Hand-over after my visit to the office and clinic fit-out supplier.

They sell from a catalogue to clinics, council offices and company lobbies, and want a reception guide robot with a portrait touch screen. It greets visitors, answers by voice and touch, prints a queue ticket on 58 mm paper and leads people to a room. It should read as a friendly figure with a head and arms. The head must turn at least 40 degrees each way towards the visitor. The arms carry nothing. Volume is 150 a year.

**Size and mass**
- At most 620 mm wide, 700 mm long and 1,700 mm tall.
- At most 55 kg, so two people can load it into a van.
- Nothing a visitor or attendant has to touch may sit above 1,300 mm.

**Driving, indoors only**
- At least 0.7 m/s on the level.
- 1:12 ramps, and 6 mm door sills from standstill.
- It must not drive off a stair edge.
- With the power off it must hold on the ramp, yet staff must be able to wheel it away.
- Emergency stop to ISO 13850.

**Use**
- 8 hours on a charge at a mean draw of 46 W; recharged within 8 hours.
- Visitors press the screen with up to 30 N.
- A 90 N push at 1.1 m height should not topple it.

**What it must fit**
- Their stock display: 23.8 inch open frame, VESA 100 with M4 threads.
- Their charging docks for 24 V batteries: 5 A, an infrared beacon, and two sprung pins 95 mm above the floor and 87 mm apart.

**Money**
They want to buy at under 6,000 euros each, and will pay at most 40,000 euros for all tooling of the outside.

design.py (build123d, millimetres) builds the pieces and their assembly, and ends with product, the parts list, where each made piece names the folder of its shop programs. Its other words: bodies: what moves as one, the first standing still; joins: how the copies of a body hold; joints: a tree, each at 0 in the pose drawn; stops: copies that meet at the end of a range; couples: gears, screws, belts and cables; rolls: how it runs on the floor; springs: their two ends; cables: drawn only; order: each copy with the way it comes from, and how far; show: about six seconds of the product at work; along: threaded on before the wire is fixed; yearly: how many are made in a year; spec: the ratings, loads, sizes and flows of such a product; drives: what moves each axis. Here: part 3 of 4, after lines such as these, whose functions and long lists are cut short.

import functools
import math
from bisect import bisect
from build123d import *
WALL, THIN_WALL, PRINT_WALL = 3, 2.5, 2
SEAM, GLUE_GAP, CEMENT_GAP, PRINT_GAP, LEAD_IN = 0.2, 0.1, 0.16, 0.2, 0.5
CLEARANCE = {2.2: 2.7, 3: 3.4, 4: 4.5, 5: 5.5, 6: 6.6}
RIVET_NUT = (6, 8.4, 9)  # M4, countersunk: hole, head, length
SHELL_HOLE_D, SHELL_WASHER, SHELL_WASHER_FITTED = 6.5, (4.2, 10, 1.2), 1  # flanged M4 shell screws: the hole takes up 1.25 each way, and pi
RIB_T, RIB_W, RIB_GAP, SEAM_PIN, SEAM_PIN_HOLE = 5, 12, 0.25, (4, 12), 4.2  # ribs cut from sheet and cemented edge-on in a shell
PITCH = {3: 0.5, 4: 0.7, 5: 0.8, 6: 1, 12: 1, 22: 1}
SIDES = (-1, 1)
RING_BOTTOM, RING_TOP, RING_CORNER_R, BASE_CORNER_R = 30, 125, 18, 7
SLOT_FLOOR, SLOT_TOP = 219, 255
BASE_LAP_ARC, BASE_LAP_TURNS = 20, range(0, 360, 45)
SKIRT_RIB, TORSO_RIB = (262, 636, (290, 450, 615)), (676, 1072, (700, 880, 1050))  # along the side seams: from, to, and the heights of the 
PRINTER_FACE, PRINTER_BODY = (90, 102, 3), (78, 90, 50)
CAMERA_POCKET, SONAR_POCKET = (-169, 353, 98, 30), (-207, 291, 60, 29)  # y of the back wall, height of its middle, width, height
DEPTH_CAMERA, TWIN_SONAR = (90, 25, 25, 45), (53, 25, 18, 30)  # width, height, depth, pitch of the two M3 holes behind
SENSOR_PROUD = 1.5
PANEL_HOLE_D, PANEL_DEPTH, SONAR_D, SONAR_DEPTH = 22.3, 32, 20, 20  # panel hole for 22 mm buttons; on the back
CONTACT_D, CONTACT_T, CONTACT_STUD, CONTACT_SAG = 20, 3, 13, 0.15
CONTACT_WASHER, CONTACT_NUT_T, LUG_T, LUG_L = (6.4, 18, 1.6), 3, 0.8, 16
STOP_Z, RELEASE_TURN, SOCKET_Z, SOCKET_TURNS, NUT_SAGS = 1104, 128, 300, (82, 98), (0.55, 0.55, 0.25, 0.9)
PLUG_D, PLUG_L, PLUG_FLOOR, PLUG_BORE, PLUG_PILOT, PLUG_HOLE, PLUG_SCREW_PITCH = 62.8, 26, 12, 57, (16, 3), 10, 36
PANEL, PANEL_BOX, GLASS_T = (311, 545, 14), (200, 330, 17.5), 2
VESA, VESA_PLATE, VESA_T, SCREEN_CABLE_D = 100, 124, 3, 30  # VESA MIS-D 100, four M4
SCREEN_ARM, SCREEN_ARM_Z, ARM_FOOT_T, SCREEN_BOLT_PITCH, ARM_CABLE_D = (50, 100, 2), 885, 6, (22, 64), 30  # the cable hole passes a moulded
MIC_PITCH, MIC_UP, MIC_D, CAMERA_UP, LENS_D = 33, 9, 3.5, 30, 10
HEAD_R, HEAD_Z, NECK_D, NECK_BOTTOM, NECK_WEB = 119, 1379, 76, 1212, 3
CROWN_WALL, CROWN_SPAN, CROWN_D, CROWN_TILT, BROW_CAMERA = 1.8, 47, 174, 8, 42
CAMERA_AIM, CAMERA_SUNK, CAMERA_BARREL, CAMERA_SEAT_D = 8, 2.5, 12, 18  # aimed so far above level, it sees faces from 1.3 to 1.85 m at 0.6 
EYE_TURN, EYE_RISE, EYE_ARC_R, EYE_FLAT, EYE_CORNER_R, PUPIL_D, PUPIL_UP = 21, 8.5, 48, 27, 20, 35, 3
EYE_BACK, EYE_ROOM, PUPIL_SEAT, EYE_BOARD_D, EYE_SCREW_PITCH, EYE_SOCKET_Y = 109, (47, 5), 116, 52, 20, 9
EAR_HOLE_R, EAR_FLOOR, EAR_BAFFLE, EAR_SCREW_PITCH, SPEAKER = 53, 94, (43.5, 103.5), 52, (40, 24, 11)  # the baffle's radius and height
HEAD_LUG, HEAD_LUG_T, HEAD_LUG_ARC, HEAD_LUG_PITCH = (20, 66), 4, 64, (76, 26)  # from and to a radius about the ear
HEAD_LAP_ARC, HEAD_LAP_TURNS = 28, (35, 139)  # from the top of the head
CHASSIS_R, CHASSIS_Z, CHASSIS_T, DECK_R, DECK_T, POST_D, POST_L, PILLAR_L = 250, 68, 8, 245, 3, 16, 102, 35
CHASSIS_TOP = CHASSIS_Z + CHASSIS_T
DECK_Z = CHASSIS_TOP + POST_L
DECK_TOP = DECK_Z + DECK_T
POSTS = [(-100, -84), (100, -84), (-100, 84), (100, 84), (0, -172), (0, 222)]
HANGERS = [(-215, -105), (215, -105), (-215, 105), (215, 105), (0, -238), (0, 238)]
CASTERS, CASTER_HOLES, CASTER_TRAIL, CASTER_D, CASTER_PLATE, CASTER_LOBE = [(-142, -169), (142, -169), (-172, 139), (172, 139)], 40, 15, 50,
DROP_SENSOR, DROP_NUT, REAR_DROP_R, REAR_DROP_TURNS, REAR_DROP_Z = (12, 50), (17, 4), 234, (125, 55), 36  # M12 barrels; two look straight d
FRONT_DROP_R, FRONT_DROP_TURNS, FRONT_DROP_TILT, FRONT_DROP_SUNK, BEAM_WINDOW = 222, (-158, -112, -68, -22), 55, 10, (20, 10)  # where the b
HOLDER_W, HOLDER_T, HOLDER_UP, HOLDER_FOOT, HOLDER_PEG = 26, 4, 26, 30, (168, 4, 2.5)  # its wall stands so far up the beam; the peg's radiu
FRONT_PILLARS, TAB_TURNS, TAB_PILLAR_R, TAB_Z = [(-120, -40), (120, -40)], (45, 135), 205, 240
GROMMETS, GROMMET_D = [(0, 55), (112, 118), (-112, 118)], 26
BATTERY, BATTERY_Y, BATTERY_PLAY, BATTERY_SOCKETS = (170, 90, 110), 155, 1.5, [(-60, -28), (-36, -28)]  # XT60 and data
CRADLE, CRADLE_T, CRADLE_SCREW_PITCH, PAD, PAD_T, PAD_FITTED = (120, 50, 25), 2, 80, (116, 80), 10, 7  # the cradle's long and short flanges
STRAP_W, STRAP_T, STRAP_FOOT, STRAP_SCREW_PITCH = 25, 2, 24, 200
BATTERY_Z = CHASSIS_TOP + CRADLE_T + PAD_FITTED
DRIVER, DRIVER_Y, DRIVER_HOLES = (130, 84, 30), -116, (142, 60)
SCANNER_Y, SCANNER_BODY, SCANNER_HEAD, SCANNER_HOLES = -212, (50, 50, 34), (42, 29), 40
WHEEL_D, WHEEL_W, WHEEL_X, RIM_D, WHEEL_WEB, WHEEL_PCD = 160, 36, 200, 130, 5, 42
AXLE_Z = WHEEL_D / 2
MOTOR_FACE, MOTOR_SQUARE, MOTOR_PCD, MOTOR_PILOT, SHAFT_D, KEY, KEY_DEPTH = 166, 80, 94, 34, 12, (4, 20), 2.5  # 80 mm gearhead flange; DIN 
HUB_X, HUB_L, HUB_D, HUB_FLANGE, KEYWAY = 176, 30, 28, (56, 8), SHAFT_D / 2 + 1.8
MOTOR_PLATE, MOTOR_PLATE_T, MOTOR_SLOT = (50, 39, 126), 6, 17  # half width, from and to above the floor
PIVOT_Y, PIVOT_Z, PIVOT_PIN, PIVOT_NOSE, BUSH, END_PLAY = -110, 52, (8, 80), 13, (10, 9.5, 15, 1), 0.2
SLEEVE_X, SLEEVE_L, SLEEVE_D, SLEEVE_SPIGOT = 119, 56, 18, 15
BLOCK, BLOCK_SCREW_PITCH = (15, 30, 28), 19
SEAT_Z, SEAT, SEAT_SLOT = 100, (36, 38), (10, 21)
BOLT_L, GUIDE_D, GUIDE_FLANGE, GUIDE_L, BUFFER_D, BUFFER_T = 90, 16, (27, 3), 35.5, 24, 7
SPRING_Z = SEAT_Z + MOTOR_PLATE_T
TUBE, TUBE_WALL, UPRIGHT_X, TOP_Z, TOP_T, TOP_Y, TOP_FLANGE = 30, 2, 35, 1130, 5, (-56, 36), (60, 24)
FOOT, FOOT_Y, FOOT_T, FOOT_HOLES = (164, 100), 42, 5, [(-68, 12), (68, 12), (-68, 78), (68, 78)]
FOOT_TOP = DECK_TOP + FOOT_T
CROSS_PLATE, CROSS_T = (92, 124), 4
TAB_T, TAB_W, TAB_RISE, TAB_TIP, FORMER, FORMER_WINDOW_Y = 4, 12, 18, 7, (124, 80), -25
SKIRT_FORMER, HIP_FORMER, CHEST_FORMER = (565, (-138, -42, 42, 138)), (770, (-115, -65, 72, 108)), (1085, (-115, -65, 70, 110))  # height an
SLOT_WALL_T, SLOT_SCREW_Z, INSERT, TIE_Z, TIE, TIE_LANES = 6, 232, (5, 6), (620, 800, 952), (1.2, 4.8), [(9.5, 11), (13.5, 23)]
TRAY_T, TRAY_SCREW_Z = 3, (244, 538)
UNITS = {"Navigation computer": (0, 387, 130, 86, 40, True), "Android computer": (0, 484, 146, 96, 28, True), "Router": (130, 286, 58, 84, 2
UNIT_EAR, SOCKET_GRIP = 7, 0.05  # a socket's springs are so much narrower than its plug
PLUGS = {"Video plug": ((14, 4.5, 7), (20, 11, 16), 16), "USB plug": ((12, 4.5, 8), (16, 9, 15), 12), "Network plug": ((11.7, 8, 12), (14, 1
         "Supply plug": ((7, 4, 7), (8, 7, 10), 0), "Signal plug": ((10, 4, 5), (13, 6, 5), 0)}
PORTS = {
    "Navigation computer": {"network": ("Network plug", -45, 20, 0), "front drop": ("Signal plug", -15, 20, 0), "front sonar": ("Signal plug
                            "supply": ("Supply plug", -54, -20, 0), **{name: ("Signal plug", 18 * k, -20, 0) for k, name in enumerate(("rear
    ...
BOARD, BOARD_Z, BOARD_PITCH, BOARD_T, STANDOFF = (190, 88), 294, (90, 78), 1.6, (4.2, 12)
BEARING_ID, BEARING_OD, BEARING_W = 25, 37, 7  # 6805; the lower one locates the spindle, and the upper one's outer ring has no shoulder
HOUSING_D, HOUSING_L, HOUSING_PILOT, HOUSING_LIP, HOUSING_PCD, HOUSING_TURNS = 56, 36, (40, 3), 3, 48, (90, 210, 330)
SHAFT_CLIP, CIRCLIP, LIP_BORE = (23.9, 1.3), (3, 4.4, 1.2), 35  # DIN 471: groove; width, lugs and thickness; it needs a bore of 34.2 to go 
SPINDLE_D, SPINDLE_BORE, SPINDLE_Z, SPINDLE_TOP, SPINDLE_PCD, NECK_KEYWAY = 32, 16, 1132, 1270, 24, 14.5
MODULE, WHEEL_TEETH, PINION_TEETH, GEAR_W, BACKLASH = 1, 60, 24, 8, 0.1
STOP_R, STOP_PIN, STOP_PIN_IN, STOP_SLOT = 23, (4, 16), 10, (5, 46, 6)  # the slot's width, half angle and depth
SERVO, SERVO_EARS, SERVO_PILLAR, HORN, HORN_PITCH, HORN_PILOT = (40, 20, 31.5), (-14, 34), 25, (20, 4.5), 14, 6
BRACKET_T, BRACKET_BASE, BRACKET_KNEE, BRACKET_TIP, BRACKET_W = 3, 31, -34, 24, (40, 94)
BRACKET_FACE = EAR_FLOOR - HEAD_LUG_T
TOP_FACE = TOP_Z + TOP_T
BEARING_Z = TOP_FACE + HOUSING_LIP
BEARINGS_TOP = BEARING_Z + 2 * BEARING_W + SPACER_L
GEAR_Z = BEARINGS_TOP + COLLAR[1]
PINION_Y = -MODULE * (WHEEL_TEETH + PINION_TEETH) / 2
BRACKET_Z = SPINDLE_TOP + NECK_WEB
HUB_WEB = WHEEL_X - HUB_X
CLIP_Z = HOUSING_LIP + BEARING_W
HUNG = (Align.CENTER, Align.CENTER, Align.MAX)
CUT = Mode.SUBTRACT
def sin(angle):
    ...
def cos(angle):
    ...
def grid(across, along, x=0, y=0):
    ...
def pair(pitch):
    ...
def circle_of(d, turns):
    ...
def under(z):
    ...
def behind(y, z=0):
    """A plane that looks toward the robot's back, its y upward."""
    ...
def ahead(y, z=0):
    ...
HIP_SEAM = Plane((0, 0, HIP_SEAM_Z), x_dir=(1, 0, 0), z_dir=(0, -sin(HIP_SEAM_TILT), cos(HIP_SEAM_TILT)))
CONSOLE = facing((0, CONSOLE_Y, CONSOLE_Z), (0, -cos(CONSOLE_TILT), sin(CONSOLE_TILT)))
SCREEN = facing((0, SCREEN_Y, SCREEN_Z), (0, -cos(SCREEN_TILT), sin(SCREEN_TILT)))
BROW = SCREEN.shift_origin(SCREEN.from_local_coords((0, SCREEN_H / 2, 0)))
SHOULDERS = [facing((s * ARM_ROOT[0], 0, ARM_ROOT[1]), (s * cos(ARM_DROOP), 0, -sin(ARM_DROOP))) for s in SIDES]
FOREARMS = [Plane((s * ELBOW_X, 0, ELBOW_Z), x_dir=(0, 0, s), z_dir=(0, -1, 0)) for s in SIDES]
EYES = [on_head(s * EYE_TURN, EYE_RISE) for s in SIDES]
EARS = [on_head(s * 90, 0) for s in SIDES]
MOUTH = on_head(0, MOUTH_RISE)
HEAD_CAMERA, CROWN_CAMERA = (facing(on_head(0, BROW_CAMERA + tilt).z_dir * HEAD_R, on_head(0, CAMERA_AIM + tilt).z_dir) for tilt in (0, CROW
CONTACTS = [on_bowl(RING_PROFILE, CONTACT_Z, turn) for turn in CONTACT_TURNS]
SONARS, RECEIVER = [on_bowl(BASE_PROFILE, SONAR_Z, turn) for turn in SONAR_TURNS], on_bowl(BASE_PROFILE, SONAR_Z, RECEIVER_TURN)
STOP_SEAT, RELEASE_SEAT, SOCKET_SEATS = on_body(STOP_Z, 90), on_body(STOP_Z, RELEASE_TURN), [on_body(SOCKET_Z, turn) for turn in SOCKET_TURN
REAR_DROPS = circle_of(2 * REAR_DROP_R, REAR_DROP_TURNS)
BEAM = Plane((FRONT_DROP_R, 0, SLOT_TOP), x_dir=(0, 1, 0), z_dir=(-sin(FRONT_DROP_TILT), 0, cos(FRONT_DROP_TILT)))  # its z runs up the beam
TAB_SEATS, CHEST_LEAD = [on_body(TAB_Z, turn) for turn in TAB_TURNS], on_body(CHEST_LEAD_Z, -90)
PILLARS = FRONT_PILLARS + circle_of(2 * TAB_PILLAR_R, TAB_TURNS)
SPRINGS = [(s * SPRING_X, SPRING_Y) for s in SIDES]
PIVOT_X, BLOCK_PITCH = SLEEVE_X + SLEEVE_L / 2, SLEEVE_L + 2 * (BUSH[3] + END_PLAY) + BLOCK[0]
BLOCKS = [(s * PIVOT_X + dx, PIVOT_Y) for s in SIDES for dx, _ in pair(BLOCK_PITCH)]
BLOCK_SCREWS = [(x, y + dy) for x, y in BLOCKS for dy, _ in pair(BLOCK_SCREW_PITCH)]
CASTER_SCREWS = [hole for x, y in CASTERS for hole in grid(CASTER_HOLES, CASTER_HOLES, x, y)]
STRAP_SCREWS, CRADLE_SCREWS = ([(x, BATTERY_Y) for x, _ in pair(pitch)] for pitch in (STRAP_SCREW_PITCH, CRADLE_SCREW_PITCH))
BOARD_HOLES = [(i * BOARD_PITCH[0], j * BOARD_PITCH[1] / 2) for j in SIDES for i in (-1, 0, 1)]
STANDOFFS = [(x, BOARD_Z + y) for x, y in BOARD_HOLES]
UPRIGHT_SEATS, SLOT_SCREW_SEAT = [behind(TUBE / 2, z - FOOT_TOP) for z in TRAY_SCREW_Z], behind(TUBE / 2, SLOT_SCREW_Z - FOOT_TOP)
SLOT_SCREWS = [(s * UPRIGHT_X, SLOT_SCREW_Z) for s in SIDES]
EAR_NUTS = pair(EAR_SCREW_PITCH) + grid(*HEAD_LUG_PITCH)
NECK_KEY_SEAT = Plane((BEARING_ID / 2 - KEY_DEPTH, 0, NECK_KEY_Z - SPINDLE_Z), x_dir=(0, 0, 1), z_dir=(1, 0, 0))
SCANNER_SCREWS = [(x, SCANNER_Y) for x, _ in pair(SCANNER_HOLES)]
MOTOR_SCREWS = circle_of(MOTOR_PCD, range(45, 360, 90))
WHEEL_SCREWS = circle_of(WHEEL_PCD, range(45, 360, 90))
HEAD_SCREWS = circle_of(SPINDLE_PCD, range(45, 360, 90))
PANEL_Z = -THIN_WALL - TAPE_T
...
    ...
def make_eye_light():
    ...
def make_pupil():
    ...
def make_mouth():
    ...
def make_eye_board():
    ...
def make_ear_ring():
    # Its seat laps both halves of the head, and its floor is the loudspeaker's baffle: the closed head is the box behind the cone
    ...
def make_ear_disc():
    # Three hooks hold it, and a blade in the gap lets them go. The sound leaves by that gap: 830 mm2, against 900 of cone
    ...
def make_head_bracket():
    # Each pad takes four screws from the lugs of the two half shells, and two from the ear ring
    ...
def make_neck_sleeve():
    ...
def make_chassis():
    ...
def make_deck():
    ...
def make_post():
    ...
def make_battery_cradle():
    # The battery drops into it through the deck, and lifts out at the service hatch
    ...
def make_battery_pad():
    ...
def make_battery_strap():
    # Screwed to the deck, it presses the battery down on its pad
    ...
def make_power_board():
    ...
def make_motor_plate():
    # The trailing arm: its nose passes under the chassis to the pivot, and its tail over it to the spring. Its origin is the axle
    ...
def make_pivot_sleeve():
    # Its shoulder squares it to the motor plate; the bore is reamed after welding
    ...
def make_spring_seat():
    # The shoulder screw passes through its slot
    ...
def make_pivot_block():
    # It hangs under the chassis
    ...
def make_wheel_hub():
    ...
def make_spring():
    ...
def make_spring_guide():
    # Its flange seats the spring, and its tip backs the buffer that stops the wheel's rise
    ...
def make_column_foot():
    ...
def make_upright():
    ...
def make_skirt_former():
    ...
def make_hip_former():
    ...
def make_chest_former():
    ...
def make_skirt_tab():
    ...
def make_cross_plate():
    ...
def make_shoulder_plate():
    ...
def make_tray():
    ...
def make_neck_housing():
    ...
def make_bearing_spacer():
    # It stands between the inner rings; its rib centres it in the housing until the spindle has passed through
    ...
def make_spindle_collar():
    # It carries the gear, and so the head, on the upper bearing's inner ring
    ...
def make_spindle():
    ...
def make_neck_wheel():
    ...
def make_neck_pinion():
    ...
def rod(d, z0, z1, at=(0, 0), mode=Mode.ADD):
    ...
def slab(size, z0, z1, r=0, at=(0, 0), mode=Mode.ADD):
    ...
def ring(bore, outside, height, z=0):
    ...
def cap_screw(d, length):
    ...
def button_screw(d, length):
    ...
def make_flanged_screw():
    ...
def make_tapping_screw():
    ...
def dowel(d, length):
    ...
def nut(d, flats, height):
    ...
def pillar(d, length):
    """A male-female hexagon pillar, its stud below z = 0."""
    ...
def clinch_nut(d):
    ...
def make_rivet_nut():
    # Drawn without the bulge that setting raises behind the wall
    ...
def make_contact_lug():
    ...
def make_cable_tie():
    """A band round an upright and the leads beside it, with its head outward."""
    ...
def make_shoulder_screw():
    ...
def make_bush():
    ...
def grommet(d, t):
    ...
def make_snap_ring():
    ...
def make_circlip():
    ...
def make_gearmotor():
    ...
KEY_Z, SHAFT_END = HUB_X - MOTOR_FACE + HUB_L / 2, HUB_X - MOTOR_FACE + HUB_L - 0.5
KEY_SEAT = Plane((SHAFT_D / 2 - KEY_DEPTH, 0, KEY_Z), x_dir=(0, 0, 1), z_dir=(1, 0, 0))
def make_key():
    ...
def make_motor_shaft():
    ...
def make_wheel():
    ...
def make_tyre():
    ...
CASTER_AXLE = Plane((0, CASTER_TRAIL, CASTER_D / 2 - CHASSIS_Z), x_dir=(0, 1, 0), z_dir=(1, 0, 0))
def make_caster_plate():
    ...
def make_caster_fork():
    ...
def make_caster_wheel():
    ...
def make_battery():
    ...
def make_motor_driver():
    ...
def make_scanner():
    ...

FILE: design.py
def plug_nose(kind, less=0):
    """Its section, which fits the socket one way round."""
    with BuildSketch() as outline:
        Rectangle(*(size - less for size in PLUGS[kind][0][:2]))
        chamfer(outline.vertices().group_by(Axis.Y)[0], 1.5)
    return outline.sketch


def plug_exit(kind):
    """Where the lead leaves it."""
    _, (width, height, depth), boot = PLUGS[kind]
    return behind(height / 2 + boot, depth - height / 2) if boot else Plane.XY.offset(depth)


def lead_plug(kind):
    # The tongue, contacts and latch aren't drawn
    nose, body, boot = PLUGS[kind]
    with BuildPart() as part:
        slab(body, 0, body[2], 1.5)
        extrude(plug_nose(kind), -nose[2])
        if boot:
            with Locations(plug_exit(kind)):
                Cylinder(body[1] / 2 - 1, boot + 1, align=HUNG)
    return part.part


def port_seat(unit, name):
    _, x, y, turn = PORTS[unit][name]
    return Location((x, y, UNITS[unit][4]), (0, 0, turn))


def boxed_unit(name):
    x, z, width, height, depth, at_sides = UNITS[name]
    with BuildPart() as part:
        slab((width, height), 0, depth, 4)
        slab((width + 4 * UNIT_EAR, 20) if at_sides else (20, height + 4 * UNIT_EAR), 0, 2, 3)
        for port, (kind, *_) in PORTS[name].items():
            extrude(port_seat(name, port) * plug_nose(kind, SOCKET_GRIP), -PLUGS[kind][0][2] - 0.5, mode=CUT)
        for u, v in unit_screws(name):
            rod(CLEARANCE[4], 0, 2, (u - x, v - z), CUT)
    return part.part


def pocket_sensor(sensor, eyes, d):
    width, height, depth, pitch = sensor
    with BuildPart() as part:
        extrude(stadium(width, height), -depth)
        for x in eyes:
            rod(d, -1, 0, (x, 0), CUT)
        for p in pair(pitch):
            rod(3, -depth, 5 - depth, p, CUT)
    return part.part


def sleeved_sensor():
    with BuildPart() as part:
        r, bead = SONAR_D / 2, -WALL - 0.3  # the sleeve's bead springs out behind the shell
        revolved([(r - 0.5, -SONAR_DEPTH), (r - 0.5, bead - 4), (r + 0.6, bead - 0.5), (r + 0.6, bead), (r, bead), (r, 0), (r + 2, 0), (r + 1, 1.5), (7.5, 1.5), (7.5, 1)])
    return part.part


def make_drop_sensor():
    d, length = DROP_SENSOR
    with BuildPart() as part:
        rod(d, 0, length)
        rod(d - 3, 0, 0.5, mode=CUT)
    return part.part


def make_printer():
    width, height, t = PRINTER_FACE
    with BuildPart() as part:
        slab(PRINTER_FACE, 0, t, 5)
        chamfer(part.edges().group_by(Axis.Z)[-1], 1)
        slab(PRINTER_BODY, -PRINTER_BODY[2], 0, 4)
        slab((30, 8), -PRINTER_BODY[2] - 3, -PRINTER_BODY[2], 1)  # sockets for supply and data
        with BuildSketch(Plane.XZ):  # spring catches behind the panel
            for s in SIDES:
                x = s * PRINTER_BODY[0] / 2
                Polygon(*[(x - s, -WALL - 0.05), (x - s, -12), (x + s * 0.8, -WALL - 1), (x + s * 0.8, -WALL - 0.05)][::s], align=None)
        extrude(amount=10, both=True)
        slab((64, 2.5), -4, t, at=(0, 28), mode=CUT)  # paper slit
        with BuildSketch(Plane.XY.offset(t)):  # the gap round the roll's lid
            with Locations((0, -11)):
                RectangleRounded(78, 68, 3)
                RectangleRounded(76.4, 66.4, 2.2, mode=CUT)
        extrude(amount=-1, mode=CUT)
        slab((12, 6), t, t + 1, 2.5, (-27, 40))  # feed key
    return part.part


def panel_part(head):
    """A 22 mm button or socket: the outline of its head on an M22 barrel."""
    with BuildPart() as part:
        revolved([(9, -PANEL_DEPTH), (9, -20), (11, -20), (11, 0), *head])
    return part.part


def make_touch_glass():
    with BuildPart() as part:
        slab(PANEL, -GLASS_T, 0, 4)
    return part.part


def make_display():
    back = -PANEL[2] - PANEL_BOX[2]
    with BuildPart() as part:
        slab(PANEL, -PANEL[2], -GLASS_T, 4)
        slab(PANEL_BOX, back, -PANEL[2], 8)
        slab((18, 10), back - 2, back, 1)  # socket for video, touch and supply
        for p in grid(VESA, VESA):
            rod(4, back, back + 8, p, CUT)
    return part.part


def make_camera():
    with BuildPart() as part:
        rod(LENS_D, -CAMERA_BARREL, 0)
        rod(5, -0.5, 0, mode=CUT)
        slab((20, 20), -CAMERA_BARREL - 4, -CAMERA_BARREL, 2)
    return part.part


def make_microphones():
    with BuildPart() as part:
        slab((3 * MIC_PITCH + 11, 10), -3, 0, 1)
        slab((10, 6), -7, -3, at=(20, 0))
    return part.part


def make_speaker():
    frame, magnet, depth = SPEAKER
    with BuildPart() as part:
        revolved([(magnet / 2, 3 - depth), (magnet / 2, 0), (frame / 2, 0), (frame / 2, 3), (frame / 2 - 3, 3), (5, 1), (4, 2)])
    return part.part


SERVO_EAR_Z = TOP_FACE + SERVO_PILLAR
SERVO_TOP = GEAR_Z - HORN[1] - 0.5 - SERVO_EAR_Z

def make_servo():
    middle = (sum(SERVO_EARS) / 2, 0)
    with BuildPart() as part:
        slab(SERVO, SERVO_TOP - SERVO[2], SERVO_TOP, 2, middle)
        slab((SERVO_EARS[1] - SERVO_EARS[0] + 7, SERVO[1] - 2), 0, 2.5, 2, middle)
        slab((10, 4), SERVO_TOP - SERVO[2] + 4, SERVO_TOP - SERVO[2] + 10, 0.5, (middle[0], -SERVO[1] / 2))  # socket
        rod(HORN_PILOT, SERVO_TOP - 8, SERVO_TOP, mode=CUT)
        for x in SERVO_EARS:
            rod(CLEARANCE[3], 0, 2.5, (x, 0), CUT)
    return part.part


def make_servo_horn():
    with BuildPart() as part:
        rod(HORN[0], -HORN[1], 0)
        rod(HORN_PILOT - 0.05, -HORN[1] - 8.5, 3)
        for p in pair(HORN_PITCH):
            rod(3, -HORN[1], 0, p, CUT)
    return part.part


# ---------------------------------------------------------------- places

def on(plane, places=((0, 0),), lift=0):
    """Places on a plane, so far above it."""
    frame = plane.location if isinstance(plane, Plane) else plane
    return [frame * Pos(*p, lift) for p in places]


def over(z, places):
    return on(Plane.XY, places, z)


def beneath(z, places):
    return [Location((*p, z), (180, 0, 0)) for p in places]


def copies(piece, places):
    return [place * piece for place in places]


FLIP = Rot(180, 0, 0)
HEAD = Pos(0, 0, HEAD_Z)
DRIVES = [Rot(0, 0, 180), Location()]
MOTORS = [d * Plane((MOTOR_FACE, 0, AXLE_Z), x_dir=(0, 1, 0), z_dir=(1, 0, 0)).location for d in DRIVES]
WHEELS = [m * Pos(0, 0, WHEEL_X - MOTOR_FACE) for m in MOTORS]
PIVOTS = [Plane((s * PIVOT_X, PIVOT_Y, PIVOT_Z), x_dir=(0, 1, 0), z_dir=(s, 0, 0)) for s in SIDES]
MOTOR_PLATES = [Plane((s * (MOTOR_FACE + MOTOR_PLATE_T / 2), 0, AXLE_Z), x_dir=(0, 1, 0), z_dir=(1, 0, 0)).offset(-MOTOR_PLATE_T / 2) for s in SIDES]
POCKETS = [(ahead(*CAMERA_POCKET[:2]), DEPTH_CAMERA), (ahead(*SONAR_POCKET[:2]), TWIN_SONAR)]
UPRIGHTS = over(FOOT_TOP, [(s * UPRIGHT_X, TUBE / 2) for s in SIDES])
CONTACT_BACKS = [p.offset(-WALL - CONTACT_SAG).location * FLIP for p in CONTACTS]
LUGS = [p * Location((0, 0, CONTACT_WASHER[2] + CONTACT_NUT_T), (0, 0, 180)) for p in CONTACT_BACKS]
TRAY_FACE = behind(TUBE + TRAY_T)
PANEL_SEATS = [*SOCKET_SEATS, STOP_SEAT, RELEASE_SEAT]
HOLDERS = [Rot(0, 0, turn) for turn in FRONT_DROP_TURNS]
BEAMS = [Plane(holder * BEAM.location) for holder in HOLDERS]
DROP_PLACES = over(REAR_DROP_Z, REAR_DROPS) + [beam.offset(FRONT_DROP_SUNK).location for beam in BEAMS]
DROP_NUTS = over(CHASSIS_TOP, REAR_DROPS) + beneath(CHASSIS_Z, REAR_DROPS) + [beam.offset(HOLDER_UP + z).location for beam in BEAMS for z in (HOLDER_T, -DROP_NUT[1])]
EYE_PLACES, EAR_PLACES = ([HEAD * p.location for p in planes] for planes in (EYES, EARS))
PINION = Location((0, PINION_Y, GEAR_Z), (0, 0, 180 / PINION_TEETH))
BOARD_FACE = behind(TUBE + STANDOFF[1] + BOARD_T, BOARD_Z)
RIB_PLACES = [behind(-SEAM - RIB_T), ahead(-SEAM), behind(SEAM), ahead(SEAM + RIB_T)]  # front right, front left, back right, back left
SEAM_PINS = [behind(SEAM + RIB_T - SEAM_PIN[1]).location * Pos(s * x, z) for rib in (SKIRT_RIB, TORSO_RIB) for s in SIDES[::-1] for x, z in rib_pins(rib)]
HEAD_LUGS = [ear * Rot(0, 0, 180 * (s != half)) for half in SIDES for s, ear in zip(SIDES, EAR_PLACES)]  # those of the face, then those of the back
# The lower laps belong to the face and the upper ones to the back, which comes out downward from under the crown
HEAD_LAPS = [Plane((0, 0, HEAD_Z), x_dir=(s * sin(turn), 0, cos(turn)), z_dir=(0, -half, 0)) for half, turn in zip(SIDES, HEAD_LAP_TURNS[::-1]) for s in SIDES]
SKIRT_SCREWS = [shell_screws(-1, SKIRT_FORMER), shell_screws(1, SKIRT_FORMER) + TAB_SEATS]
TORSO_SCREWS = [shell_screws(s, HIP_FORMER, CHEST_FORMER) for s in SIDES]
SHELL_SEATS = [seat for half in SKIRT_SCREWS + TORSO_SCREWS for seat in half]
UNIT_SCREWS = [p for name in UNITS for p in unit_screws(name)]


def on_tray(places, lift=0):
    return on(TRAY_FACE, [(-x, z) for x, z in places], lift)


def plug_place(unit, name):
    return on_tray([UNITS[unit][:2]])[0] * port_seat(unit, name)


def plugged(kind):
    """The unit and socket of each plug of that kind."""
    return [(unit, name) for unit, ports in PORTS.items() for name in ports if ports[name][0] == kind]


def plugs(kind):
    return copies(lead_plug(kind), [plug_place(*port) for port in plugged(kind)])


if __name__ == "__main__":
    assembly = Compound(children=[
        Pos(0, 0, CHASSIS_Z) * make_chassis(),  # Chassis-1
        *copies(make_caster_plate(), over(CHASSIS_Z, CASTERS)),  # Caster plate
        *copies(make_caster_fork(), over(CHASSIS_Z, CASTERS)),  # Caster fork
        *copies(make_caster_wheel(), [p * CASTER_AXLE.location for p in over(CHASSIS_Z, CASTERS)]),  # Caster wheel
        *copies(button_screw(5, 8), beneath(CHASSIS_Z - CASTER_PLATE[1], CASTER_SCREWS)),  # Caster screw
        *copies(make_pivot_sleeve(), [p.offset(-SLEEVE_L / 2).location for p in PIVOTS]),  # Pivot sleeve
        *copies(make_spring_seat(), [Pos(*p, SEAT_Z) * d for p, d in zip(SPRINGS, DRIVES)]),  # Spring seat
        *copies(make_motor_plate(), [p.location for p in MOTOR_PLATES]),  # Motor plate
        *copies(make_bush(), [p.location * end * Pos(0, 0, SLEEVE_L / 2) for p in PIVOTS for end in (FLIP, Location())]),  # Pivot bush
        *copies(make_gearmotor(), MOTORS),  # Gearmotor
        *copies(make_motor_shaft(), MOTORS),  # Motor shaft
        *copies(button_screw(6, 16), [p for m in MOTORS for p in on(m, MOTOR_SCREWS, MOTOR_PLATE_T)]),  # Motor screw
        *copies(make_key(), [*(m * KEY_SEAT.location for m in MOTORS), Pos(0, 0, SPINDLE_Z) * NECK_KEY_SEAT.location]),  # Key
        *copies(make_wheel_hub(), [w * Pos(0, 0, -HUB_WEB) for w in WHEELS]),  # Wheel hub
        *copies(ring(5.3, 20, 1.5), [w * Pos(0, 0, HUB_L - HUB_WEB) for w in WHEELS]),  # Hub washer
        *copies(ring(5.4, 9, 1.8), [w * Pos(0, 0, HUB_L - HUB_WEB + 1.5) for w in WHEELS]),  # Lock washer
        *copies(cap_screw(5, 12), [w * Pos(0, 0, HUB_L - HUB_WEB + 1.5 + 1.8) for w in WHEELS]),  # Hub screw
        *copies(make_wheel(), WHEELS),  # Wheel
        *copies(make_tyre(), WHEELS),  # Tyre
        *copies(cap_screw(5, 12), [p for w in WHEELS for p in on(w, WHEEL_SCREWS, WHEEL_WEB)]),  # Wheel screw
        *copies(make_pivot_block(), over(CHASSIS_Z, BLOCKS)),  # Pivot block
        *copies(dowel(*PIVOT_PIN), [p.offset(-PIVOT_PIN[1] / 2).location for p in PIVOTS]),  # Pivot pin
        *copies(Solid.make_cylinder(2, 8, under(0)), beneath(CHASSIS_Z - BLOCK[2], BLOCKS)),  # Set screw
        *copies(cap_screw(5, 35), beneath(CHASSIS_Z - BLOCK[2], BLOCK_SCREWS)),  # Block screw
        *copies(ring(8.2, BUFFER_D, BUFFER_T), over(CHASSIS_TOP, SPRINGS)),  # Buffer
        *copies(ring(7.6, GUIDE_D, BUFFER_T), beneath(CHASSIS_TOP + BOLT_L - GUIDE_L, SPRINGS)),  # Bump buffer
        *copies(make_spring(), over(SPRING_Z, SPRINGS)),  # Spring
        *copies(make_spring_guide(), over(CHASSIS_TOP + BOLT_L, SPRINGS)),  # Spring guide
        *copies(make_shoulder_screw(), over(CHASSIS_TOP + BOLT_L, SPRINGS)),  # Shoulder screw
        *copies(make_drop_sensor(), DROP_PLACES),  # Drop sensor
        *copies(nut(DROP_SENSOR[0], *DROP_NUT), DROP_NUTS),  # Sensor nut
        *copies(make_sensor_holder(), HOLDERS),  # Sensor holder
        Pos(0, BATTERY_Y, CHASSIS_TOP) * make_battery_cradle(),  # Battery cradle-1
        *copies(button_screw(4, 8), over(CHASSIS_TOP + CRADLE_T, CRADLE_SCREWS)),  # Cradle screw
        Pos(0, BATTERY_Y, CHASSIS_TOP + CRADLE_T) * make_battery_pad(),  # Battery pad-1
        Pos(0, BATTERY_Y, BATTERY_Z) * make_battery(),  # Battery-1
        Pos(0, BATTERY_Y, DECK_TOP) * make_battery_strap(),  # Battery strap-1
        *copies(button_screw(4, 8), over(DECK_TOP + STRAP_T, STRAP_SCREWS)),  # Strap screw
        Pos(0, DRIVER_Y, CHASSIS_TOP) * make_motor_driver(),  # Motor driver-1
        *copies(button_screw(4, 8), over(CHASSIS_TOP + 3, grid(*DRIVER_HOLES, 0, DRIVER_Y))),  # Driver screw
        *copies(make_post(), over(CHASSIS_TOP, POSTS)),  # Post
        *copies(cap_screw(6, 20), beneath(CHASSIS_Z, POSTS) + over(DECK_TOP, POSTS)),  # Post screw
        *copies(pillar(4, PILLAR_L), beneath(CHASSIS_Z, HANGERS) + over(DECK_TOP, PILLARS)),  # Shell pillar
        Location() * make_base_ring(),  # Base ring-1
        *copies(make_base_lap(), [Rot(0, 0, turn) for turn in BASE_LAP_TURNS]),  # Base lap
        *copies(button_screw(4, 10), beneath(RING_BOTTOM, HANGERS)),  # Ring screw
        *copies(make_dock_contact(), [p.location for p in CONTACTS]),  # Dock contact
        *copies(ring(*CONTACT_WASHER), CONTACT_BACKS),  # Contact washer
        *copies(nut(6, 10, CONTACT_NUT_T), [p * Pos(0, 0, z) for z in (-CONTACT_NUT_T, LUG_T) for p in LUGS]),  # Contact nut
        *copies(make_contact_lug(), LUGS),  # Contact lug
        Pos(0, 0, DECK_Z) * make_deck(),  # Deck-1
        *copies(clinch_nut(6), beneath(DECK_Z, FOOT_HOLES)),  # Foot nut
        *copies(clinch_nut(4), beneath(DECK_Z, PILLARS + STRAP_SCREWS) + [p * FLIP for p in on_tray(UNIT_SCREWS, -TRAY_T)]),  # Clinch nut
        *copies(grommet(GROMMET_D, DECK_T), over(DECK_Z, GROMMETS)),  # Grommet
        Pos(0, SCANNER_Y, DECK_TOP) * make_scanner(),  # Scanner-1
        *copies(button_screw(3, 8), beneath(DECK_Z, SCANNER_SCREWS)),  # Scanner screw
        Location() * make_base_shell(),  # Base shell-1
        *copies(sleeved_sensor(), [p.location for p in SONARS]),  # Rear sonar
        RECEIVER.location * sleeved_sensor(),  # Dock receiver-1
        *copies(make_skirt_tab(), [Rot(0, 0, turn) for turn in TAB_TURNS]),  # Skirt tab
        *copies(button_screw(4, 12), over(SLOT_FLOOR, PILLARS[:2]) + over(SLOT_FLOOR + TAB_T, PILLARS[2:])),  # Base screw
        Pos(0, 0, DECK_TOP) * make_column_foot(),  # Column foot-1
        *copies(make_upright(), UPRIGHTS),  # Upright
        *copies(make_rivet_nut(), [p * seat.location for p in UPRIGHTS for seat in UPRIGHT_SEATS]),  # Rivet nut
        *copies(make_cable_tie(), [Location((0, 0, z), (0, turn, 0)) for turn in (180, 0) for z in TIE_Z]),  # Cable tie
        Location() * make_skirt_former(),  # Skirt former-1
        Location() * make_hip_former(),  # Hip former-1
        Location() * make_chest_former(),  # Chest former-1
        ahead(0, SCREEN_ARM_Z).location * make_cross_plate(),  # Cross plate-1
        Location() * make_shoulder_plate(),  # Shoulder plate-1
        *copies(ring(*SHELL_WASHER), [seat.offset(-WALL - SHELL_WASHER_FITTED).location for seat in SHELL_SEATS]),  # Shell washer
        *copies(cap_screw(6, 12), over(FOOT_TOP, FOOT_HOLES)),  # Foot screw
        behind(TUBE).location * make_tray(),  # Tray-1
        *copies(button_screw(4, 12), on_tray([(s * UPRIGHT_X, z) for s in SIDES for z in TRAY_SCREW_Z])),  # Tray screw
        *copies(boxed_unit("Navigation computer"), on_tray([UNITS["Navigation computer"][:2]])),  # Navigation computer
        *copies(boxed_unit("Android computer"), on_tray([UNITS["Android computer"][:2]])),  # Android computer
        *copies(boxed_unit("Router"), on_tray([UNITS["Router"][:2]])),  # Router
        *copies(boxed_unit("Amplifier"), on_tray([UNITS["Amplifier"][:2]])),  # Amplifier
        *copies(button_screw(4, 8), on_tray(UNIT_SCREWS, 2)),  # Unit screw
        *plugs("Video plug"),  # Video plug
        *plugs("USB plug"),  # USB plug
        *plugs("Network plug"),  # Network plug
        *plugs("Supply plug"),  # Supply plug
        *plugs("Signal plug"),  # Signal plug
        *copies(ring(3, *STANDOFF), on_tray(STANDOFFS, -TRAY_T)),  # Standoff
        BOARD_FACE.offset(-BOARD_T).location * make_power_board(),  # Power board-1
        *copies(button_screw(3, 8), on(BOARD_FACE, BOARD_HOLES)),  # Board screw
        Pos(0, 0, TOP_FACE) * make_neck_housing(),  # Neck housing-1
        *copies(ring(28.9, BEARING_OD, BEARING_W), [Pos(0, 0, z) for z in (BEARING_Z, BEARINGS_TOP - BEARING_W)]),  # Bearing outer ring
        *copies(ring(BEARING_ID, 28.8, BEARING_W), [Pos(0, 0, z) for z in (BEARING_Z, BEARINGS_TOP - BEARING_W)]),  # Bearing inner ring
        Pos(0, 0, BEARING_Z + BEARING_W) * make_bearing_spacer(),  # Bearing spacer-1
        Pos(0, 0, TOP_FACE + CLIP_Z) * make_snap_ring(),  # Bore circlip-1
        Pos(STOP_R, 0, TOP_FACE + HOUSING_L - STOP_PIN_IN) * dowel(*STOP_PIN),  # Stop pin-1
        Pos(0, 0, SPINDLE_Z) * make_spindle(),  # Spindle-1
        Pos(0, 0, BEARING_Z - CIRCLIP[2]) * make_circlip(),  # Shaft circlip-1
        Pos(0, 0, BEARINGS_TOP) * make_spindle_collar(),  # Spindle collar-1
        Pos(0, 0, GEAR_Z) * make_neck_wheel(),  # Neck wheel-1
        *copies(cap_screw(4, 12), beneath(TOP_Z, circle_of(HOUSING_PCD, HOUSING_TURNS))),  # Housing screw
        *copies(pillar(3, SERVO_PILLAR), over(TOP_FACE, [(x, PINION_Y) for x in SERVO_EARS])),  # Servo pillar
        Pos(0, PINION_Y, SERVO_EAR_Z) * make_servo(),  # Servo-1
        PINION * make_servo_horn(),  # Servo horn-1
        *copies(button_screw(3, 8), over(SERVO_EAR_Z + 2.5, [(x, PINION_Y) for x in SERVO_EARS])),  # Servo screw
        PINION * make_neck_pinion(),  # Neck pinion-1
        *copies(cap_screw(3, 12), on(PINION, pair(HORN_PITCH), GEAR_W)),  # Pinion screw
        *copies(make_arm_plug(), [s.location for s in SHOULDERS]),  # Arm plug
        *copies(cap_screw(5, 16), [p * FLIP for s in SHOULDERS for p in on(s, pair(PLUG_SCREW_PITCH), -TOP_T)]),  # Arm screw
        *copies(make_arm_spine(), [d * ahead(RIB_T / 2).location for d in DRIVES]),  # Arm spine
        *copies(make_upper_arm_a(), DRIVES),  # Upper arm A
        *copies(make_upper_arm_b(), DRIVES),  # Upper arm B
        FOREARMS[0].location * make_right_forearm_outer(),  # Right forearm outer-1
        FOREARMS[0].location * make_right_forearm_inner(),  # Right forearm inner-1
        FOREARMS[1].location * make_left_forearm_outer(),  # Left forearm outer-1
        FOREARMS[1].location * make_left_forearm_inner(),  # Left forearm inner-1
        *copies(make_elbow_web(), [f.location * Plane.YZ.offset(-WALL / 2).location for f in FOREARMS]),  # Elbow web
        *copies(make_hand(), [f.location for f in FOREARMS]),  # Hand
        Location() * make_skirt_front(),  # Skirt front-1
        Location() * make_skirt_back(),  # Skirt back-1
        Location() * make_slot_liner(),  # Slot liner-1
        ahead(0).location * make_slot_wall(),  # Slot wall-1
        *copies(ring(4, *INSERT, -INSERT[1]), on(behind(0), SLOT_SCREWS)),  # Insert
        *copies(cap_screw(4, 40), on_tray(SLOT_SCREWS)),  # Liner screw
        *copies(make_skirt_rib(), [p.location for p in RIB_PLACES]),  # Skirt rib
        *copies(make_torso_rib(), [p.location for p in RIB_PLACES]),  # Torso rib
        *copies(dowel(*SEAM_PIN), SEAM_PINS),  # Seam pin
        HIP_SEAM.location * make_front_hip_lap(),  # Front hip lap-1
        HIP_SEAM.location * make_back_hip_lap(),  # Back hip lap-1
        Location() * make_camera_pocket(),  # Camera pocket-1
        Location() * make_sonar_pocket(),  # Sonar pocket-1
        POCKETS[0][0].location * make_camera_rim(),  # Camera rim-1
        POCKETS[0][0].offset(SENSOR_PROUD).location * pocket_sensor(DEPTH_CAMERA, (-32, -10, 14, 32), 10),  # Depth camera-1
        POCKETS[1][0].offset(SENSOR_PROUD).location * pocket_sensor(TWIN_SONAR, (-13, 13), 17),  # Front sonar-1
        *copies(button_screw(3, 6), [p * FLIP for back, s in POCKETS for p in on(back, pair(s[3]), SENSOR_PROUD - s[2] - PRINT_WALL)]),  # Sensor screw
        CONSOLE.location * make_printer(),  # Printer-1
        *copies(make_flanged_screw(), [p.location for half in SKIRT_SCREWS for p in half]),  # Skirt screw
        SOCKET_SEATS[0].location * panel_part([(12.5, 0), (12, 2), (8.5, 2), (8.5, 3)]),  # Power button-1
        SOCKET_SEATS[1].location * panel_part([(12.5, 0), (12.5, 2), (9.5, 2), (9.5, 7), (8, 7), (8, 1)]),  # Charge socket-1
        STOP_SEAT.location * panel_part([(14, 0), (14, 6), (9, 6), (9, 13), (20, 13), (20, 18), (16, 21), (6, 23)]),  # Stop button-1
        RELEASE_SEAT.location * panel_part([(12.5, 0), (12, 2), (8.5, 2), (8.5, 1.5)]),  # Release button-1
        *copies(nut(22, 25, 3), [p.offset(-WALL - sag).location * FLIP for p, sag in zip(PANEL_SEATS, NUT_SAGS)]),  # Panel nut
        Location() * make_torso_front(),  # Torso front-1
        Location() * make_torso_back(),  # Torso back-1
        *copies(make_flanged_screw(), [p.location for half in TORSO_SCREWS for p in half]),  # Torso screw
        ahead(-CROSS_T, SCREEN_ARM_Z).location * make_screen_arm_foot(),  # Screen arm foot-1
        Location() * make_screen_arm(),  # Screen arm-1
        VESA_BACK.location * make_vesa_plate(),  # VESA plate-1
        *copies(cap_screw(6, 10), on(behind(0, SCREEN_ARM_Z), grid(*SCREEN_BOLT_PITCH))),  # Screen bolt
        ahead(0, SCREEN_ARM_Z).location * grommet(ARM_CABLE_D, CROSS_T + ARM_FOOT_T),  # Arm grommet-1
        SCREEN.location * make_bezel(),  # Bezel-1
        SCREEN.offset(PANEL_Z).location * make_screen_tape(),  # Screen tape-1
        SCREEN.offset(PANEL_Z).location * make_touch_glass(),  # Touch glass-1
        SCREEN.offset(PANEL_Z).location * make_display(),  # Display-1
        SCREEN.location * make_screen_cover(),  # Screen cover-1
        *copies(button_screw(4, 12), [p * FLIP for p in on(VESA_BACK, grid(VESA, VESA))]),  # VESA screw
        Location() * make_chest_hood(),  # Chest hood-1
        Location() * make_nape_collar(),  # Nape collar-1
        *copies(make_microphones(), on(BROW, [(0, MIC_UP)], -PRINT_WALL)),  # Microphone array
        *copies(make_camera(), [*on(BROW, [(0, CAMERA_UP)]), HEAD * HEAD_CAMERA.offset(-CAMERA_SUNK).location]),  # Camera
        HEAD * HEAD_CAMERA.location * make_camera_seat(),  # Camera seat-1
        Pos(0, 0, BRACKET_Z) * make_neck_sleeve(),  # Neck sleeve-1
        HEAD * make_head_bracket(),  # Head bracket-1
        *copies(clinch_nut(3), [p * FLIP for e in EAR_PLACES for p in on(e, EAR_NUTS, BRACKET_FACE - BRACKET_T)]),  # Ear nut
        *copies(cap_screw(3, 12), over(BRACKET_Z + BRACKET_T, HEAD_SCREWS)),  # Head screw
        HEAD * make_face_shell(),  # Face shell-1
        HEAD * make_head_back(),  # Head back-1
        *copies(make_head_lug(), HEAD_LUGS),  # Head lug
        *copies(button_screw(3, 10), [p for lug in HEAD_LUGS for p in on(lug, grid(*HEAD_LUG_PITCH)[1::2], EAR_FLOOR)]),  # Lug screw
        *copies(make_head_lap(), [p.location for p in HEAD_LAPS]),  # Head lap
        HEAD * Rot(CROWN_TILT, 0, 0) * make_crown(),  # Crown-1
        *copies(make_eye_light(), EYE_PLACES),  # Eye light
        *copies(make_pupil(), [e * Pos(0, PUPIL_UP, PUPIL_SEAT) for e in EYE_PLACES]),  # Pupil
        *copies(make_eye_board(), [e * Pos(0, 0, EYE_BACK - BOARD_T) for e in EYE_PLACES]),  # Eye board
        *copies(make_tapping_screw(), [p * FLIP for e in EYE_PLACES for p in on(e, pair(EYE_SCREW_PITCH), EYE_BACK - BOARD_T)]),  # Eye screw
        HEAD * MOUTH.location * make_mouth(),  # Mouth-1

        *copies(make_ear_ring(), EAR_PLACES),  # Ear ring
        *copies(make_speaker(), [e * Pos(0, 0, EAR_BAFFLE[1]) for e in EAR_PLACES]),  # Speaker
        *copies(button_screw(3, 20), [p for e in EAR_PLACES for p in on(e, pair(EAR_SCREW_PITCH), EAR_BAFFLE[1])]),  # Ear screw
        *copies(make_ear_disc(), EAR_PLACES),  # Ear disc
    ])


# ---------------------------------------------------------------- the product

WHITE, BLUE, FRAME = "#f1f2f4 plastic", "#3a5fd6 plastic", "dark grey paint"
STEEL, ALUMINIUM = "mild steel S235", "aluminium 6061-T6"
MADE = [
    ("ABS", WHITE, ["Base shell", "Skirt front", "Skirt back", "Slot liner", "Slot wall", "Elbow web", "Arm spine", "Upper arm A", "Upper arm B", "Right forearm inner", "Left forearm inner", "Bezel", "Screen cover", "Face shell", "Head back"]),
    ("ABS", WHITE, ["Skirt rib", "Torso rib", "Base lap", "Head lap", "Head lug", "Camera seat"]),
    ("ABS", BLUE, ["Base ring", "Torso front", "Torso back", "Right forearm outer", "Left forearm outer", "Crown", "Camera rim"]),
    ("resin", "#f1f2f4 paint", ["Hand", "Camera pocket", "Sonar pocket", "Nape collar"]),
    ("resin", "#3a5fd6 paint", ["Ear ring"]),
    ("PA12", "#f1f2f4 paint", ["Chest hood", "Neck sleeve", "Ear disc"]),
    ("PA12", WHITE, ["Front hip lap", "Back hip lap", "Sensor holder"]),
    ("resin", "#a6eef2 plastic", ["Eye light"]),
    ("resin", "#1c1d20 plastic", ["Pupil"]),
    ("resin", "#f2a0b6 plastic", ["Mouth"]),
    (STEEL, "zinc steel", ["Chassis", "Deck", "Pivot sleeve", "Battery strap", "Battery cradle", "Skirt tab"]),
    ("structural steel S355", "zinc steel", ["Motor plate", "Spring seat"]),
    ("structural steel S355", FRAME, ["Shoulder plate"]),
    (STEEL, FRAME, ["Column foot", "Upright", "Skirt former", "Hip former", "Chest former", "Cross plate"]),
    (STEEL, "#f1f2f4 paint", ["Screen arm foot", "Screen arm", "VESA plate"]),
    ("free-cutting steel 11SMnPb30", "zinc steel", ["Post", "Wheel hub"]),
    ("spring steel", "blackened steel", ["Spring"]),
    (ALUMINIUM, "aluminium", ["Pivot block", "Neck housing", "Bearing spacer", "Spindle", "Spindle collar", "Arm plug"]),
    ("aluminium 5052-H32", "aluminium", ["Tray", "Head bracket"]),
    ("brass C360", "brass", ["Neck pinion"]),
    ("brass C360", "nickel", ["Dock contact"]),
    ("acetal (POM)", "white plastic", ["Neck wheel", "Spring guide"]),
    ("foam", "black foam", ["Battery pad", "Screen tape"]),  # the pad is soft self-adhesive EPDM sponge, the tape double-sided acrylic foam
    ("FR4", "green plastic", ["Power board", "Eye board"]),
]
# The screws of casters, drive units and neck drive go in with medium thread locker
STANDARD = {
    "ISO7380 M3x6": ["Sensor screw"], "ISO7380 M3x8": ["Scanner screw", "Servo screw", "Board screw"], "ISO7380 M3x10": ["Lug screw"], "ISO7380 M3x20": ["Ear screw"],
    "ISO7380 M4x8": ["Driver screw", "Unit screw", "Strap screw", "Cradle screw"], "ISO7380 M4x10": ["Ring screw"], "ISO7380 M4x12": ["Base screw", "Tray screw", "VESA screw"],
    "ISO7380 M5x8": ["Caster screw"], "ISO7380 M6x16": ["Motor screw"],
    "ISO4762 M3x12": ["Pinion screw", "Head screw"], "ISO4762 M4x12": ["Housing screw"], "ISO4762 M4x40": ["Liner screw"], "ISO4762 M5x12": ["Hub screw", "Wheel screw"],
    "ISO4762 M5x16": ["Arm screw"], "ISO4762 M5x35": ["Block screw"], "ISO4762 M6x10": ["Screen bolt"], "ISO4762 M6x12": ["Foot screw"], "ISO4762 M6x20": ["Post screw"],
    "ISO4026 M4x8": ["Set screw"], "TAPPING 2.2x6.5": ["Eye screw"], "ISO4035 M6": ["Contact nut"],
    "CLINCH M3": ["Ear nut"], "CLINCH M4": ["Clinch nut"], "CLINCH M6": ["Foot nut"], "STANDOFF M3x12": ["Standoff"], "INSERT M4x6": ["Insert"],
    "ISO2338 8x80": ["Pivot pin"], "ISO2338 4x16": ["Stop pin"], "ISO2338 4x12": ["Seam pin"], "BEARING 6805": ["Bearing outer ring", "Bearing inner ring"],
}


def thread(d, z0, z1, places=((0, 0),), male=False):
    return [{"male": male, "d": d, "pitch": PITCH[d], "from": [*p, z0], "to": [*p, z1]} for p in places]


def bought(name, finish, grams, threads=(), **more):
    return {"bought": name, "finish": finish, "grams": grams, **({"threads": threads} if threads else {}), **more}


def bought_pillar(d, length, grams):
    threads = thread(d, 0, -1.5 * d, male=True) + thread(d, length, length - min(2.5 * d, length - 2))
    return bought(f"hexagon pillar M{d}x{length}, male-female", "brass", grams, threads, material="brass")


GEARMOTOR = "brushless geared motor 24 V 60 W 3.8 A, 30:1, with Hall sensors, encoder and a 0.2 N m power-off brake"
SERVO_NAME = "bus servo 12 V 1.2 A, 0.6 N m rated, 1.8 N m stall, with magnetic encoder"
CASTER, DRIVE_WHEEL, MONITOR = "swivel caster 50 mm with ball races and a rubber tread, 40 kg", "drive wheel 160 x 36 with bonded rubber tyre, bored to order", "open-frame touch display 23.8 in, 1920 x 1080, 12 V 16 W"
BARREL = thread(22, 0, -20, male=True)
BOUGHT = {
    "Gearmotor": bought(GEARMOTOR, "black paint", 2100, thread(6, 0, -15, MOTOR_SCREWS)),
    "Motor shaft": bought(GEARMOTOR, "steel", 55, thread(5, SHAFT_END, SHAFT_END - 12.5)),
    "Key": bought("parallel key DIN 6885 A 4x4x20", "steel", 2.4, material="steel"),
    "Hub washer": bought("washer 5.3 x 20 x 1.5", "zinc steel", 3.4, material="steel"),
    "Lock washer": bought("wedge lock washer pair M5, DIN 25201", "zinc steel", 0.6, material="steel"),
    **{name: bought("flanged button screw ISO 7380-2 M4x8", "zinc steel", 1.3, thread(4, 0, -8, male=True), material="steel") for name in ("Skirt screw", "Torso screw")},
    "Contact washer": bought("large washer ISO 7093 M6", "zinc steel", 2.8, material="steel"),
    "Contact lug": bought("crimp ring terminal M6, 1.5 mm2", "tin", 1, material="copper"),
    "Shell washer": bought("self-adhesive rubber washer 4 x 10 x 1.2", "black rubber", 0.1, material="rubber"),
    "Rivet nut": bought("countersunk rivet nut M4", "zinc steel", 1.1, thread(4, -3, -RIVET_NUT[2]), material="steel"),
    "Cable tie": bought("cable tie 200 x 4.8", "black plastic", 1, material="PA6", flexible=True),
    "Wheel": bought(DRIVE_WHEEL, "aluminium", 250, material="aluminium"),
    "Tyre": bought(DRIVE_WHEEL, "black rubber", 270, material="rubber"),
    "Caster plate": bought(CASTER, "zinc steel", 75), "Caster fork": bought(CASTER, "zinc steel", 60), "Caster wheel": bought(CASTER, "grey plastic", 45),
    "Pivot bush": bought("flanged plain bush 8 x 10 x 9.5, wrapped bronze", "bronze", 3, material="phosphor bronze"),
    "Buffer": bought("self-adhesive rubber washer 8 x 24 x 7", "black rubber", 3.3, material="rubber"),
    "Bump buffer": bought("rubber buffer 16 x 7, push fit on an 8 mm rod", "black rubber", 1.3, material="rubber"),
    "Shoulder screw": bought("shoulder screw ISO 7379 8x90, M6", "blackened steel", 43, thread(6, -BOLT_L, -BOLT_L - 11, male=True), material="steel"),
    "Shell pillar": bought_pillar(4, PILLAR_L, 12), "Servo pillar": bought_pillar(3, SERVO_PILLAR, 5),
    "Grommet": bought("open grommet for a 26 mm hole", "black rubber", 2, material="rubber"),
    "Arm grommet": bought(f"split open grommet for a {ARM_CABLE_D} mm hole in a {CROSS_T + ARM_FOOT_T} mm wall", "black rubber", 3.5, material="rubber"),
    "Bore circlip": bought("snap ring for bores SB 37, without lugs", "blackened steel", 2.8, material="spring steel", flexible=True),
    "Shaft circlip": bought("circlip DIN 471 25x1.2", "blackened steel", 1.9, material="spring steel", flexible=True),
    "Battery": bought("lithium battery pack 24 V 20 Ah, with protection board, thermistor and gauge on RS-485", "#2a6fc0 plastic", 2600),
    "Motor driver": bought("two-channel brushless motor driver 24 V, 8 A peak each, CAN", "black paint", 380),
    "Scanner": bought("laser scanner 20 m, 270 degrees, 12 V 2 W", "black plastic", 130, thread(3, 0, 6.5, pair(SCANNER_HOLES))),
    "Navigation computer": bought("fanless navigation computer with inertial unit, 12 V 7 W", "dark grey paint", 520),
    "Android computer": bought("fanless Android computer, 12 V 5 W", "black paint", 340),
    "Router": bought("wireless router 5 V 1.5 W", "light grey plastic", 80),
    "Amplifier": bought("stereo amplifier 12 V, 2 x 3 W", "black paint", 70),
    "Video plug": bought("angled HDMI plug of a ready-made lead", "black plastic", 12), "USB plug": bought("angled USB A plug of a ready-made lead", "black plastic", 6),
    "Network plug": bought("RJ45 plug with a short boot", "light grey plastic", 3), "Supply plug": bought("Micro-Fit 3.0 plug, 2 poles", "black plastic", 1),
    "Signal plug": bought("latching signal plug, 1.25 mm pitch, coded to its socket", "white plastic", 0.5),
    "Rear sonar": bought("ultrasonic sensor 5 V in a rubber sleeve, 20 mm, RS-485", "#e4e5e8 rubber", 10, material="rubber"),
    "Dock receiver": bought("infrared docking receiver 5 V in a rubber sleeve, 20 mm, RS-485", "black rubber", 10, material="rubber"),
    "Drop sensor": bought("time-of-flight distance sensor 5 V, M12 barrel, 2 degree beam, 20 to 1000 mm, 100 Hz, RS-485", "nickel", 18, thread(DROP_SENSOR[0], 0, DROP_SENSOR[1], male=True)),
    "Sensor nut": bought("sensor nut M12x1", "nickel", 4, thread(DROP_SENSOR[0], 0, DROP_NUT[1]), material="brass"),
    "Front sonar": bought("twin ultrasonic sensor 5 V", "black plastic", 20, thread(3, -TWIN_SONAR[2], 5 - TWIN_SONAR[2], pair(TWIN_SONAR[3]))),
    "Depth camera": bought("USB depth camera 5 V 2 W", "black plastic", 72, thread(3, -DEPTH_CAMERA[2], 5 - DEPTH_CAMERA[2], pair(DEPTH_CAMERA[3]))),
    "Printer": bought("snap-in panel thermal printer, 58 mm paper, 12 V", "#e9eaec plastic", 210, material="ABS"),
    "Power button": bought("latching push button 22 mm, 24 V 5 A", "steel", 30, BARREL),
    "Charge socket": bought("keyed charging socket 22 mm, 30 V 10 A", "steel", 25, BARREL),
    "Stop button": bought("emergency stop button 22 mm, latching, normally closed, 24 V 3 A", "#d0201c plastic", 40, BARREL),
    "Release button": bought("momentary push button 22 mm, normally open, 24 V 5 A", "steel", 30, BARREL),
    "Panel nut": bought("panel nut M22x1", "zinc steel", 4, thread(22, 0, 3), material="brass"),
    "Touch glass": bought(MONITOR, "#3d8fe4 paint", 850),
    "Display": bought(MONITOR, "zinc steel", 2450, thread(4, VESA_Z - PANEL_Z, VESA_Z - PANEL_Z + 8, grid(VESA, VESA))),
    "Camera": bought("USB board camera, 2 megapixels, 5 V", "black plastic", 6),
    "Microphone array": bought("USB array of four microphones, 5 V, self-adhesive", "black plastic", 8),
    "Speaker": bought("loudspeaker 40 mm, 4 ohm 3 W", "black paint", 28),
    "Servo": bought(SERVO_NAME, "black plastic", 55), "Servo horn": bought(SERVO_NAME, "aluminium", 5, thread(3, 0, -HORN[1], pair(HORN_PITCH))),
}


def named(piece, *numbers):
    return [f"{piece}-{k}" for k in numbers or (1,)]


def run(piece, last, first=1):
    return named(piece, *range(first, last + 1))


def put(names, way=(0, 0, 1), travel=40, **more):
    return {"put": [names] if isinstance(names, str) else names, "from": list(way), "travel": travel, **more}


def put_on(names, seats, way=1, travel=30):
    return [put(name, seat.z_dir * way, travel) for name, seat in zip(names, seats)]


def group(name, steps, way=(0, 0, 1), travel=100, path=None):
    return [{"group": name, "steps": steps}, {"put": ["@" + name], "path": path} if path else put("@" + name, way, travel)]


def first(*names):
    return {"put": list(names)}


def joined(how, piece, *others):
    return [[piece, other, how] for other in others]


UP, DOWN, FRONT, BACK = (0, 0, 1), (0, 0, -1), (0, -1, 0), (0, 1, 0)
HANDS = [(1, -1, "right"), (2, 1, "left")]
CASTER_NAMES = ["front right caster", "front left caster", "rear right caster", "rear left caster"]
FORMERS = ["Skirt former-1", "Hip former-1", "Chest former-1"]
WASHER_TABS = [*FORMERS[:1] * 4, *run("Skirt tab", 2), *[former for former in FORMERS[1:] for _ in SIDES] * 2]


def swing_steps(k, s, name):
    """A trailing arm goes up through the chassis, and back until its seat is over the spring's place."""
    out = (s, 0, 0)
    return [
        *group(name + " swing", [first(f"Motor plate-{k}"), put(named("Pivot sleeve", k) + named("Spring seat", k), (-s, 0, 0)), put(f"Pivot bush-{2 * k - 1}", (-s, 0, 0)), put(f"Pivot bush-{2 * k}", out)],
               path=[[0, -41, 0], [0, 0, -110]]),
        put(named("Pivot block", 2 * k - 1, 2 * k), DOWN), put(run("Block screw", 4 * k, 4 * k - 3), DOWN), put(f"Pivot pin-{k}", out, 90), put(named("Set screw", 2 * k - 1, 2 * k), DOWN)]


def motor_steps(k, s, name):
    """A motor with its wheel goes up through the chassis, and then outward into its pilot."""
    out = (s, 0, 0)
    return [
        *group(name + " motor", [
            first(f"Gearmotor-{k}", f"Motor shaft-{k}"), put(f"Key-{k}", (0, s, 0), 10), *(put(f"{piece}-{k}", out) for piece in ("Wheel hub", "Hub washer", "Lock washer", "Hub screw")),
            put([f"Wheel-{k}", f"Tyre-{k}"], out), put(run("Wheel screw", 4 * k, 4 * k - 3), out)], path=[[-2.5 * s, 0, 0], [0, 0, -170]]),
        put(run("Motor screw", 4 * k, 4 * k - 3), out, 70)]


def spring_steps(k):
    """Guide and buffer are pushed on the shoulder screw, which goes down through spring and seat."""
    return group(f"spring screw {k}", [first(f"Shoulder screw-{k}"), put(f"Spring guide-{k}", DOWN, 110), put(f"Bump buffer-{k}", DOWN, 80)], UP, 110)


def holder_steps(k, beam):
    """A drop sensor is clamped in its holder, which is then glued on the liner."""
    return group(f"drop sensor {k}", [first(f"Sensor holder-{k}"), put(f"Drop sensor-{k + 2}", beam.z_dir), put(f"Sensor nut-{2 * k + 3}", beam.z_dir), put(f"Sensor nut-{2 * k + 4}", -beam.z_dir, 25)], UP, 20)


def arm_steps(k, s, name):
    inner, outer = (f"{name.title()} forearm {half}-1" for half in ("inner", "outer"))
    return [
        *group(name + " arm", [
            first(f"Arm plug-{k}"), put(f"Arm spine-{k}", SHOULDERS[k - 1].z_dir), put(f"Upper arm A-{k}", (0, -s, 0)), put(f"Upper arm B-{k}", (0, s, 0)), put(f"Elbow web-{k}", DOWN),
            put(inner, (-s, 0, 0)), put(f"Hand-{k}", (s, 0, 0), 60), put(outer, (s, 0, 0), 60)], SHOULDERS[k - 1].z_dir, 30),
        put(named("Arm screw", 2 * k - 1, 2 * k), -SHOULDERS[k - 1].z_dir, 20)]


def arm_joins(k, s, name):
    a, b, inner, outer = f"Upper arm A-{k}", f"Upper arm B-{k}", f"{name.title()} forearm inner-1", f"{name.title()} forearm outer-1"
    return [*joined("glue", a, b, f"Arm plug-{k}", inner, outer), *joined("glue", b, f"Arm plug-{k}", inner, outer), *joined("glue", outer, inner, f"Hand-{k}"), *joined("glue", inner, f"Hand-{k}"),
            *joined("glue", f"Elbow web-{k}", a, b, inner, outer), *joined("glue", f"Arm spine-{k}", a, b, f"Arm plug-{k}", f"Elbow web-{k}")]


def head_steps(half):
    """Lugs and laps go into a half of the head: 0 is the face, 1 the back."""
    return [step for k, ear in enumerate(EARS, 2 * half + 1) for step in (put(f"Head lug-{k}", -ear.z_dir, 20), put(f"Head lap-{k}", -HEAD_LAPS[k - 1].x_dir, 20))]


ORDER = [
    # The chassis lies upside down for all that comes from below, and is then set on its wheels for good
    first("Chassis-1"), put(run("Post", 6)), put(run("Post screw", 6), DOWN), put(run("Buffer", 2)), put(run("Drop sensor", 2), UP, 50), put(run("Sensor nut", 2)), put(run("Sensor nut", 4, 3), DOWN),
    *swing_steps(*HANDS[0]), *swing_steps(*HANDS[1]), *motor_steps(*HANDS[0]), *motor_steps(*HANDS[1]),
    *(put([f"Caster plate-{k}", f"Caster fork-{k}", f"Caster wheel-{k}"], DOWN) for k in range(1, 5)), put(run("Caster screw", 16), DOWN), put(run("Shell pillar", 6), DOWN),
    *group("base ring", [first("Base ring-1"), *(put(f"Base lap-{k}", (-cos(turn), -sin(turn), 0), 20) for k, turn in enumerate(BASE_LAP_TURNS, 1)), *put_on(run("Dock contact", 2), CONTACTS),
                         *put_on(run("Contact washer", 2) + run("Contact nut", 2) + run("Contact lug", 2) + run("Contact nut", 4, 3), CONTACTS * 4, -1)], DOWN, 140), put(run("Ring screw", 6), DOWN),
    put(run("Spring", 2)), *spring_steps(1), *spring_steps(2),
    put("Motor driver-1"), put(run("Driver screw", 4)), put("Battery cradle-1"), put(run("Cradle screw", 2)), put("Battery pad-1"),
    *group("deck", [first("Deck-1"), put(run("Foot nut", 4) + run("Clinch nut", 6), DOWN), put(run("Grommet", 3)), put("Scanner-1"), put(run("Scanner screw", 2), DOWN), put(run("Shell pillar", 10, 7))]),
    put(run("Post screw", 12, 7)),
    *group("base shell", [first("Base shell-1"), *put_on([*run("Rear sonar", 4), "Dock receiver-1"], [*SONARS, RECEIVER])], UP, 130), put(run("Skirt tab", 2)), put(run("Base screw", 4)),
    *group("column", [first("Column foot-1"), put(run("Upright", 2)), *(put(name, UP, 600) for name in FORMERS), put("Cross plate-1", FRONT), put("Shoulder plate-1"), put(run("Rivet nut", 4), BACK)]),
    {"put": run("Foot screw", 4), "path": [[0, 0, 100], [0, 300, 0]]}, *put_on(run("Shell washer", len(SHELL_SEATS)), SHELL_SEATS),
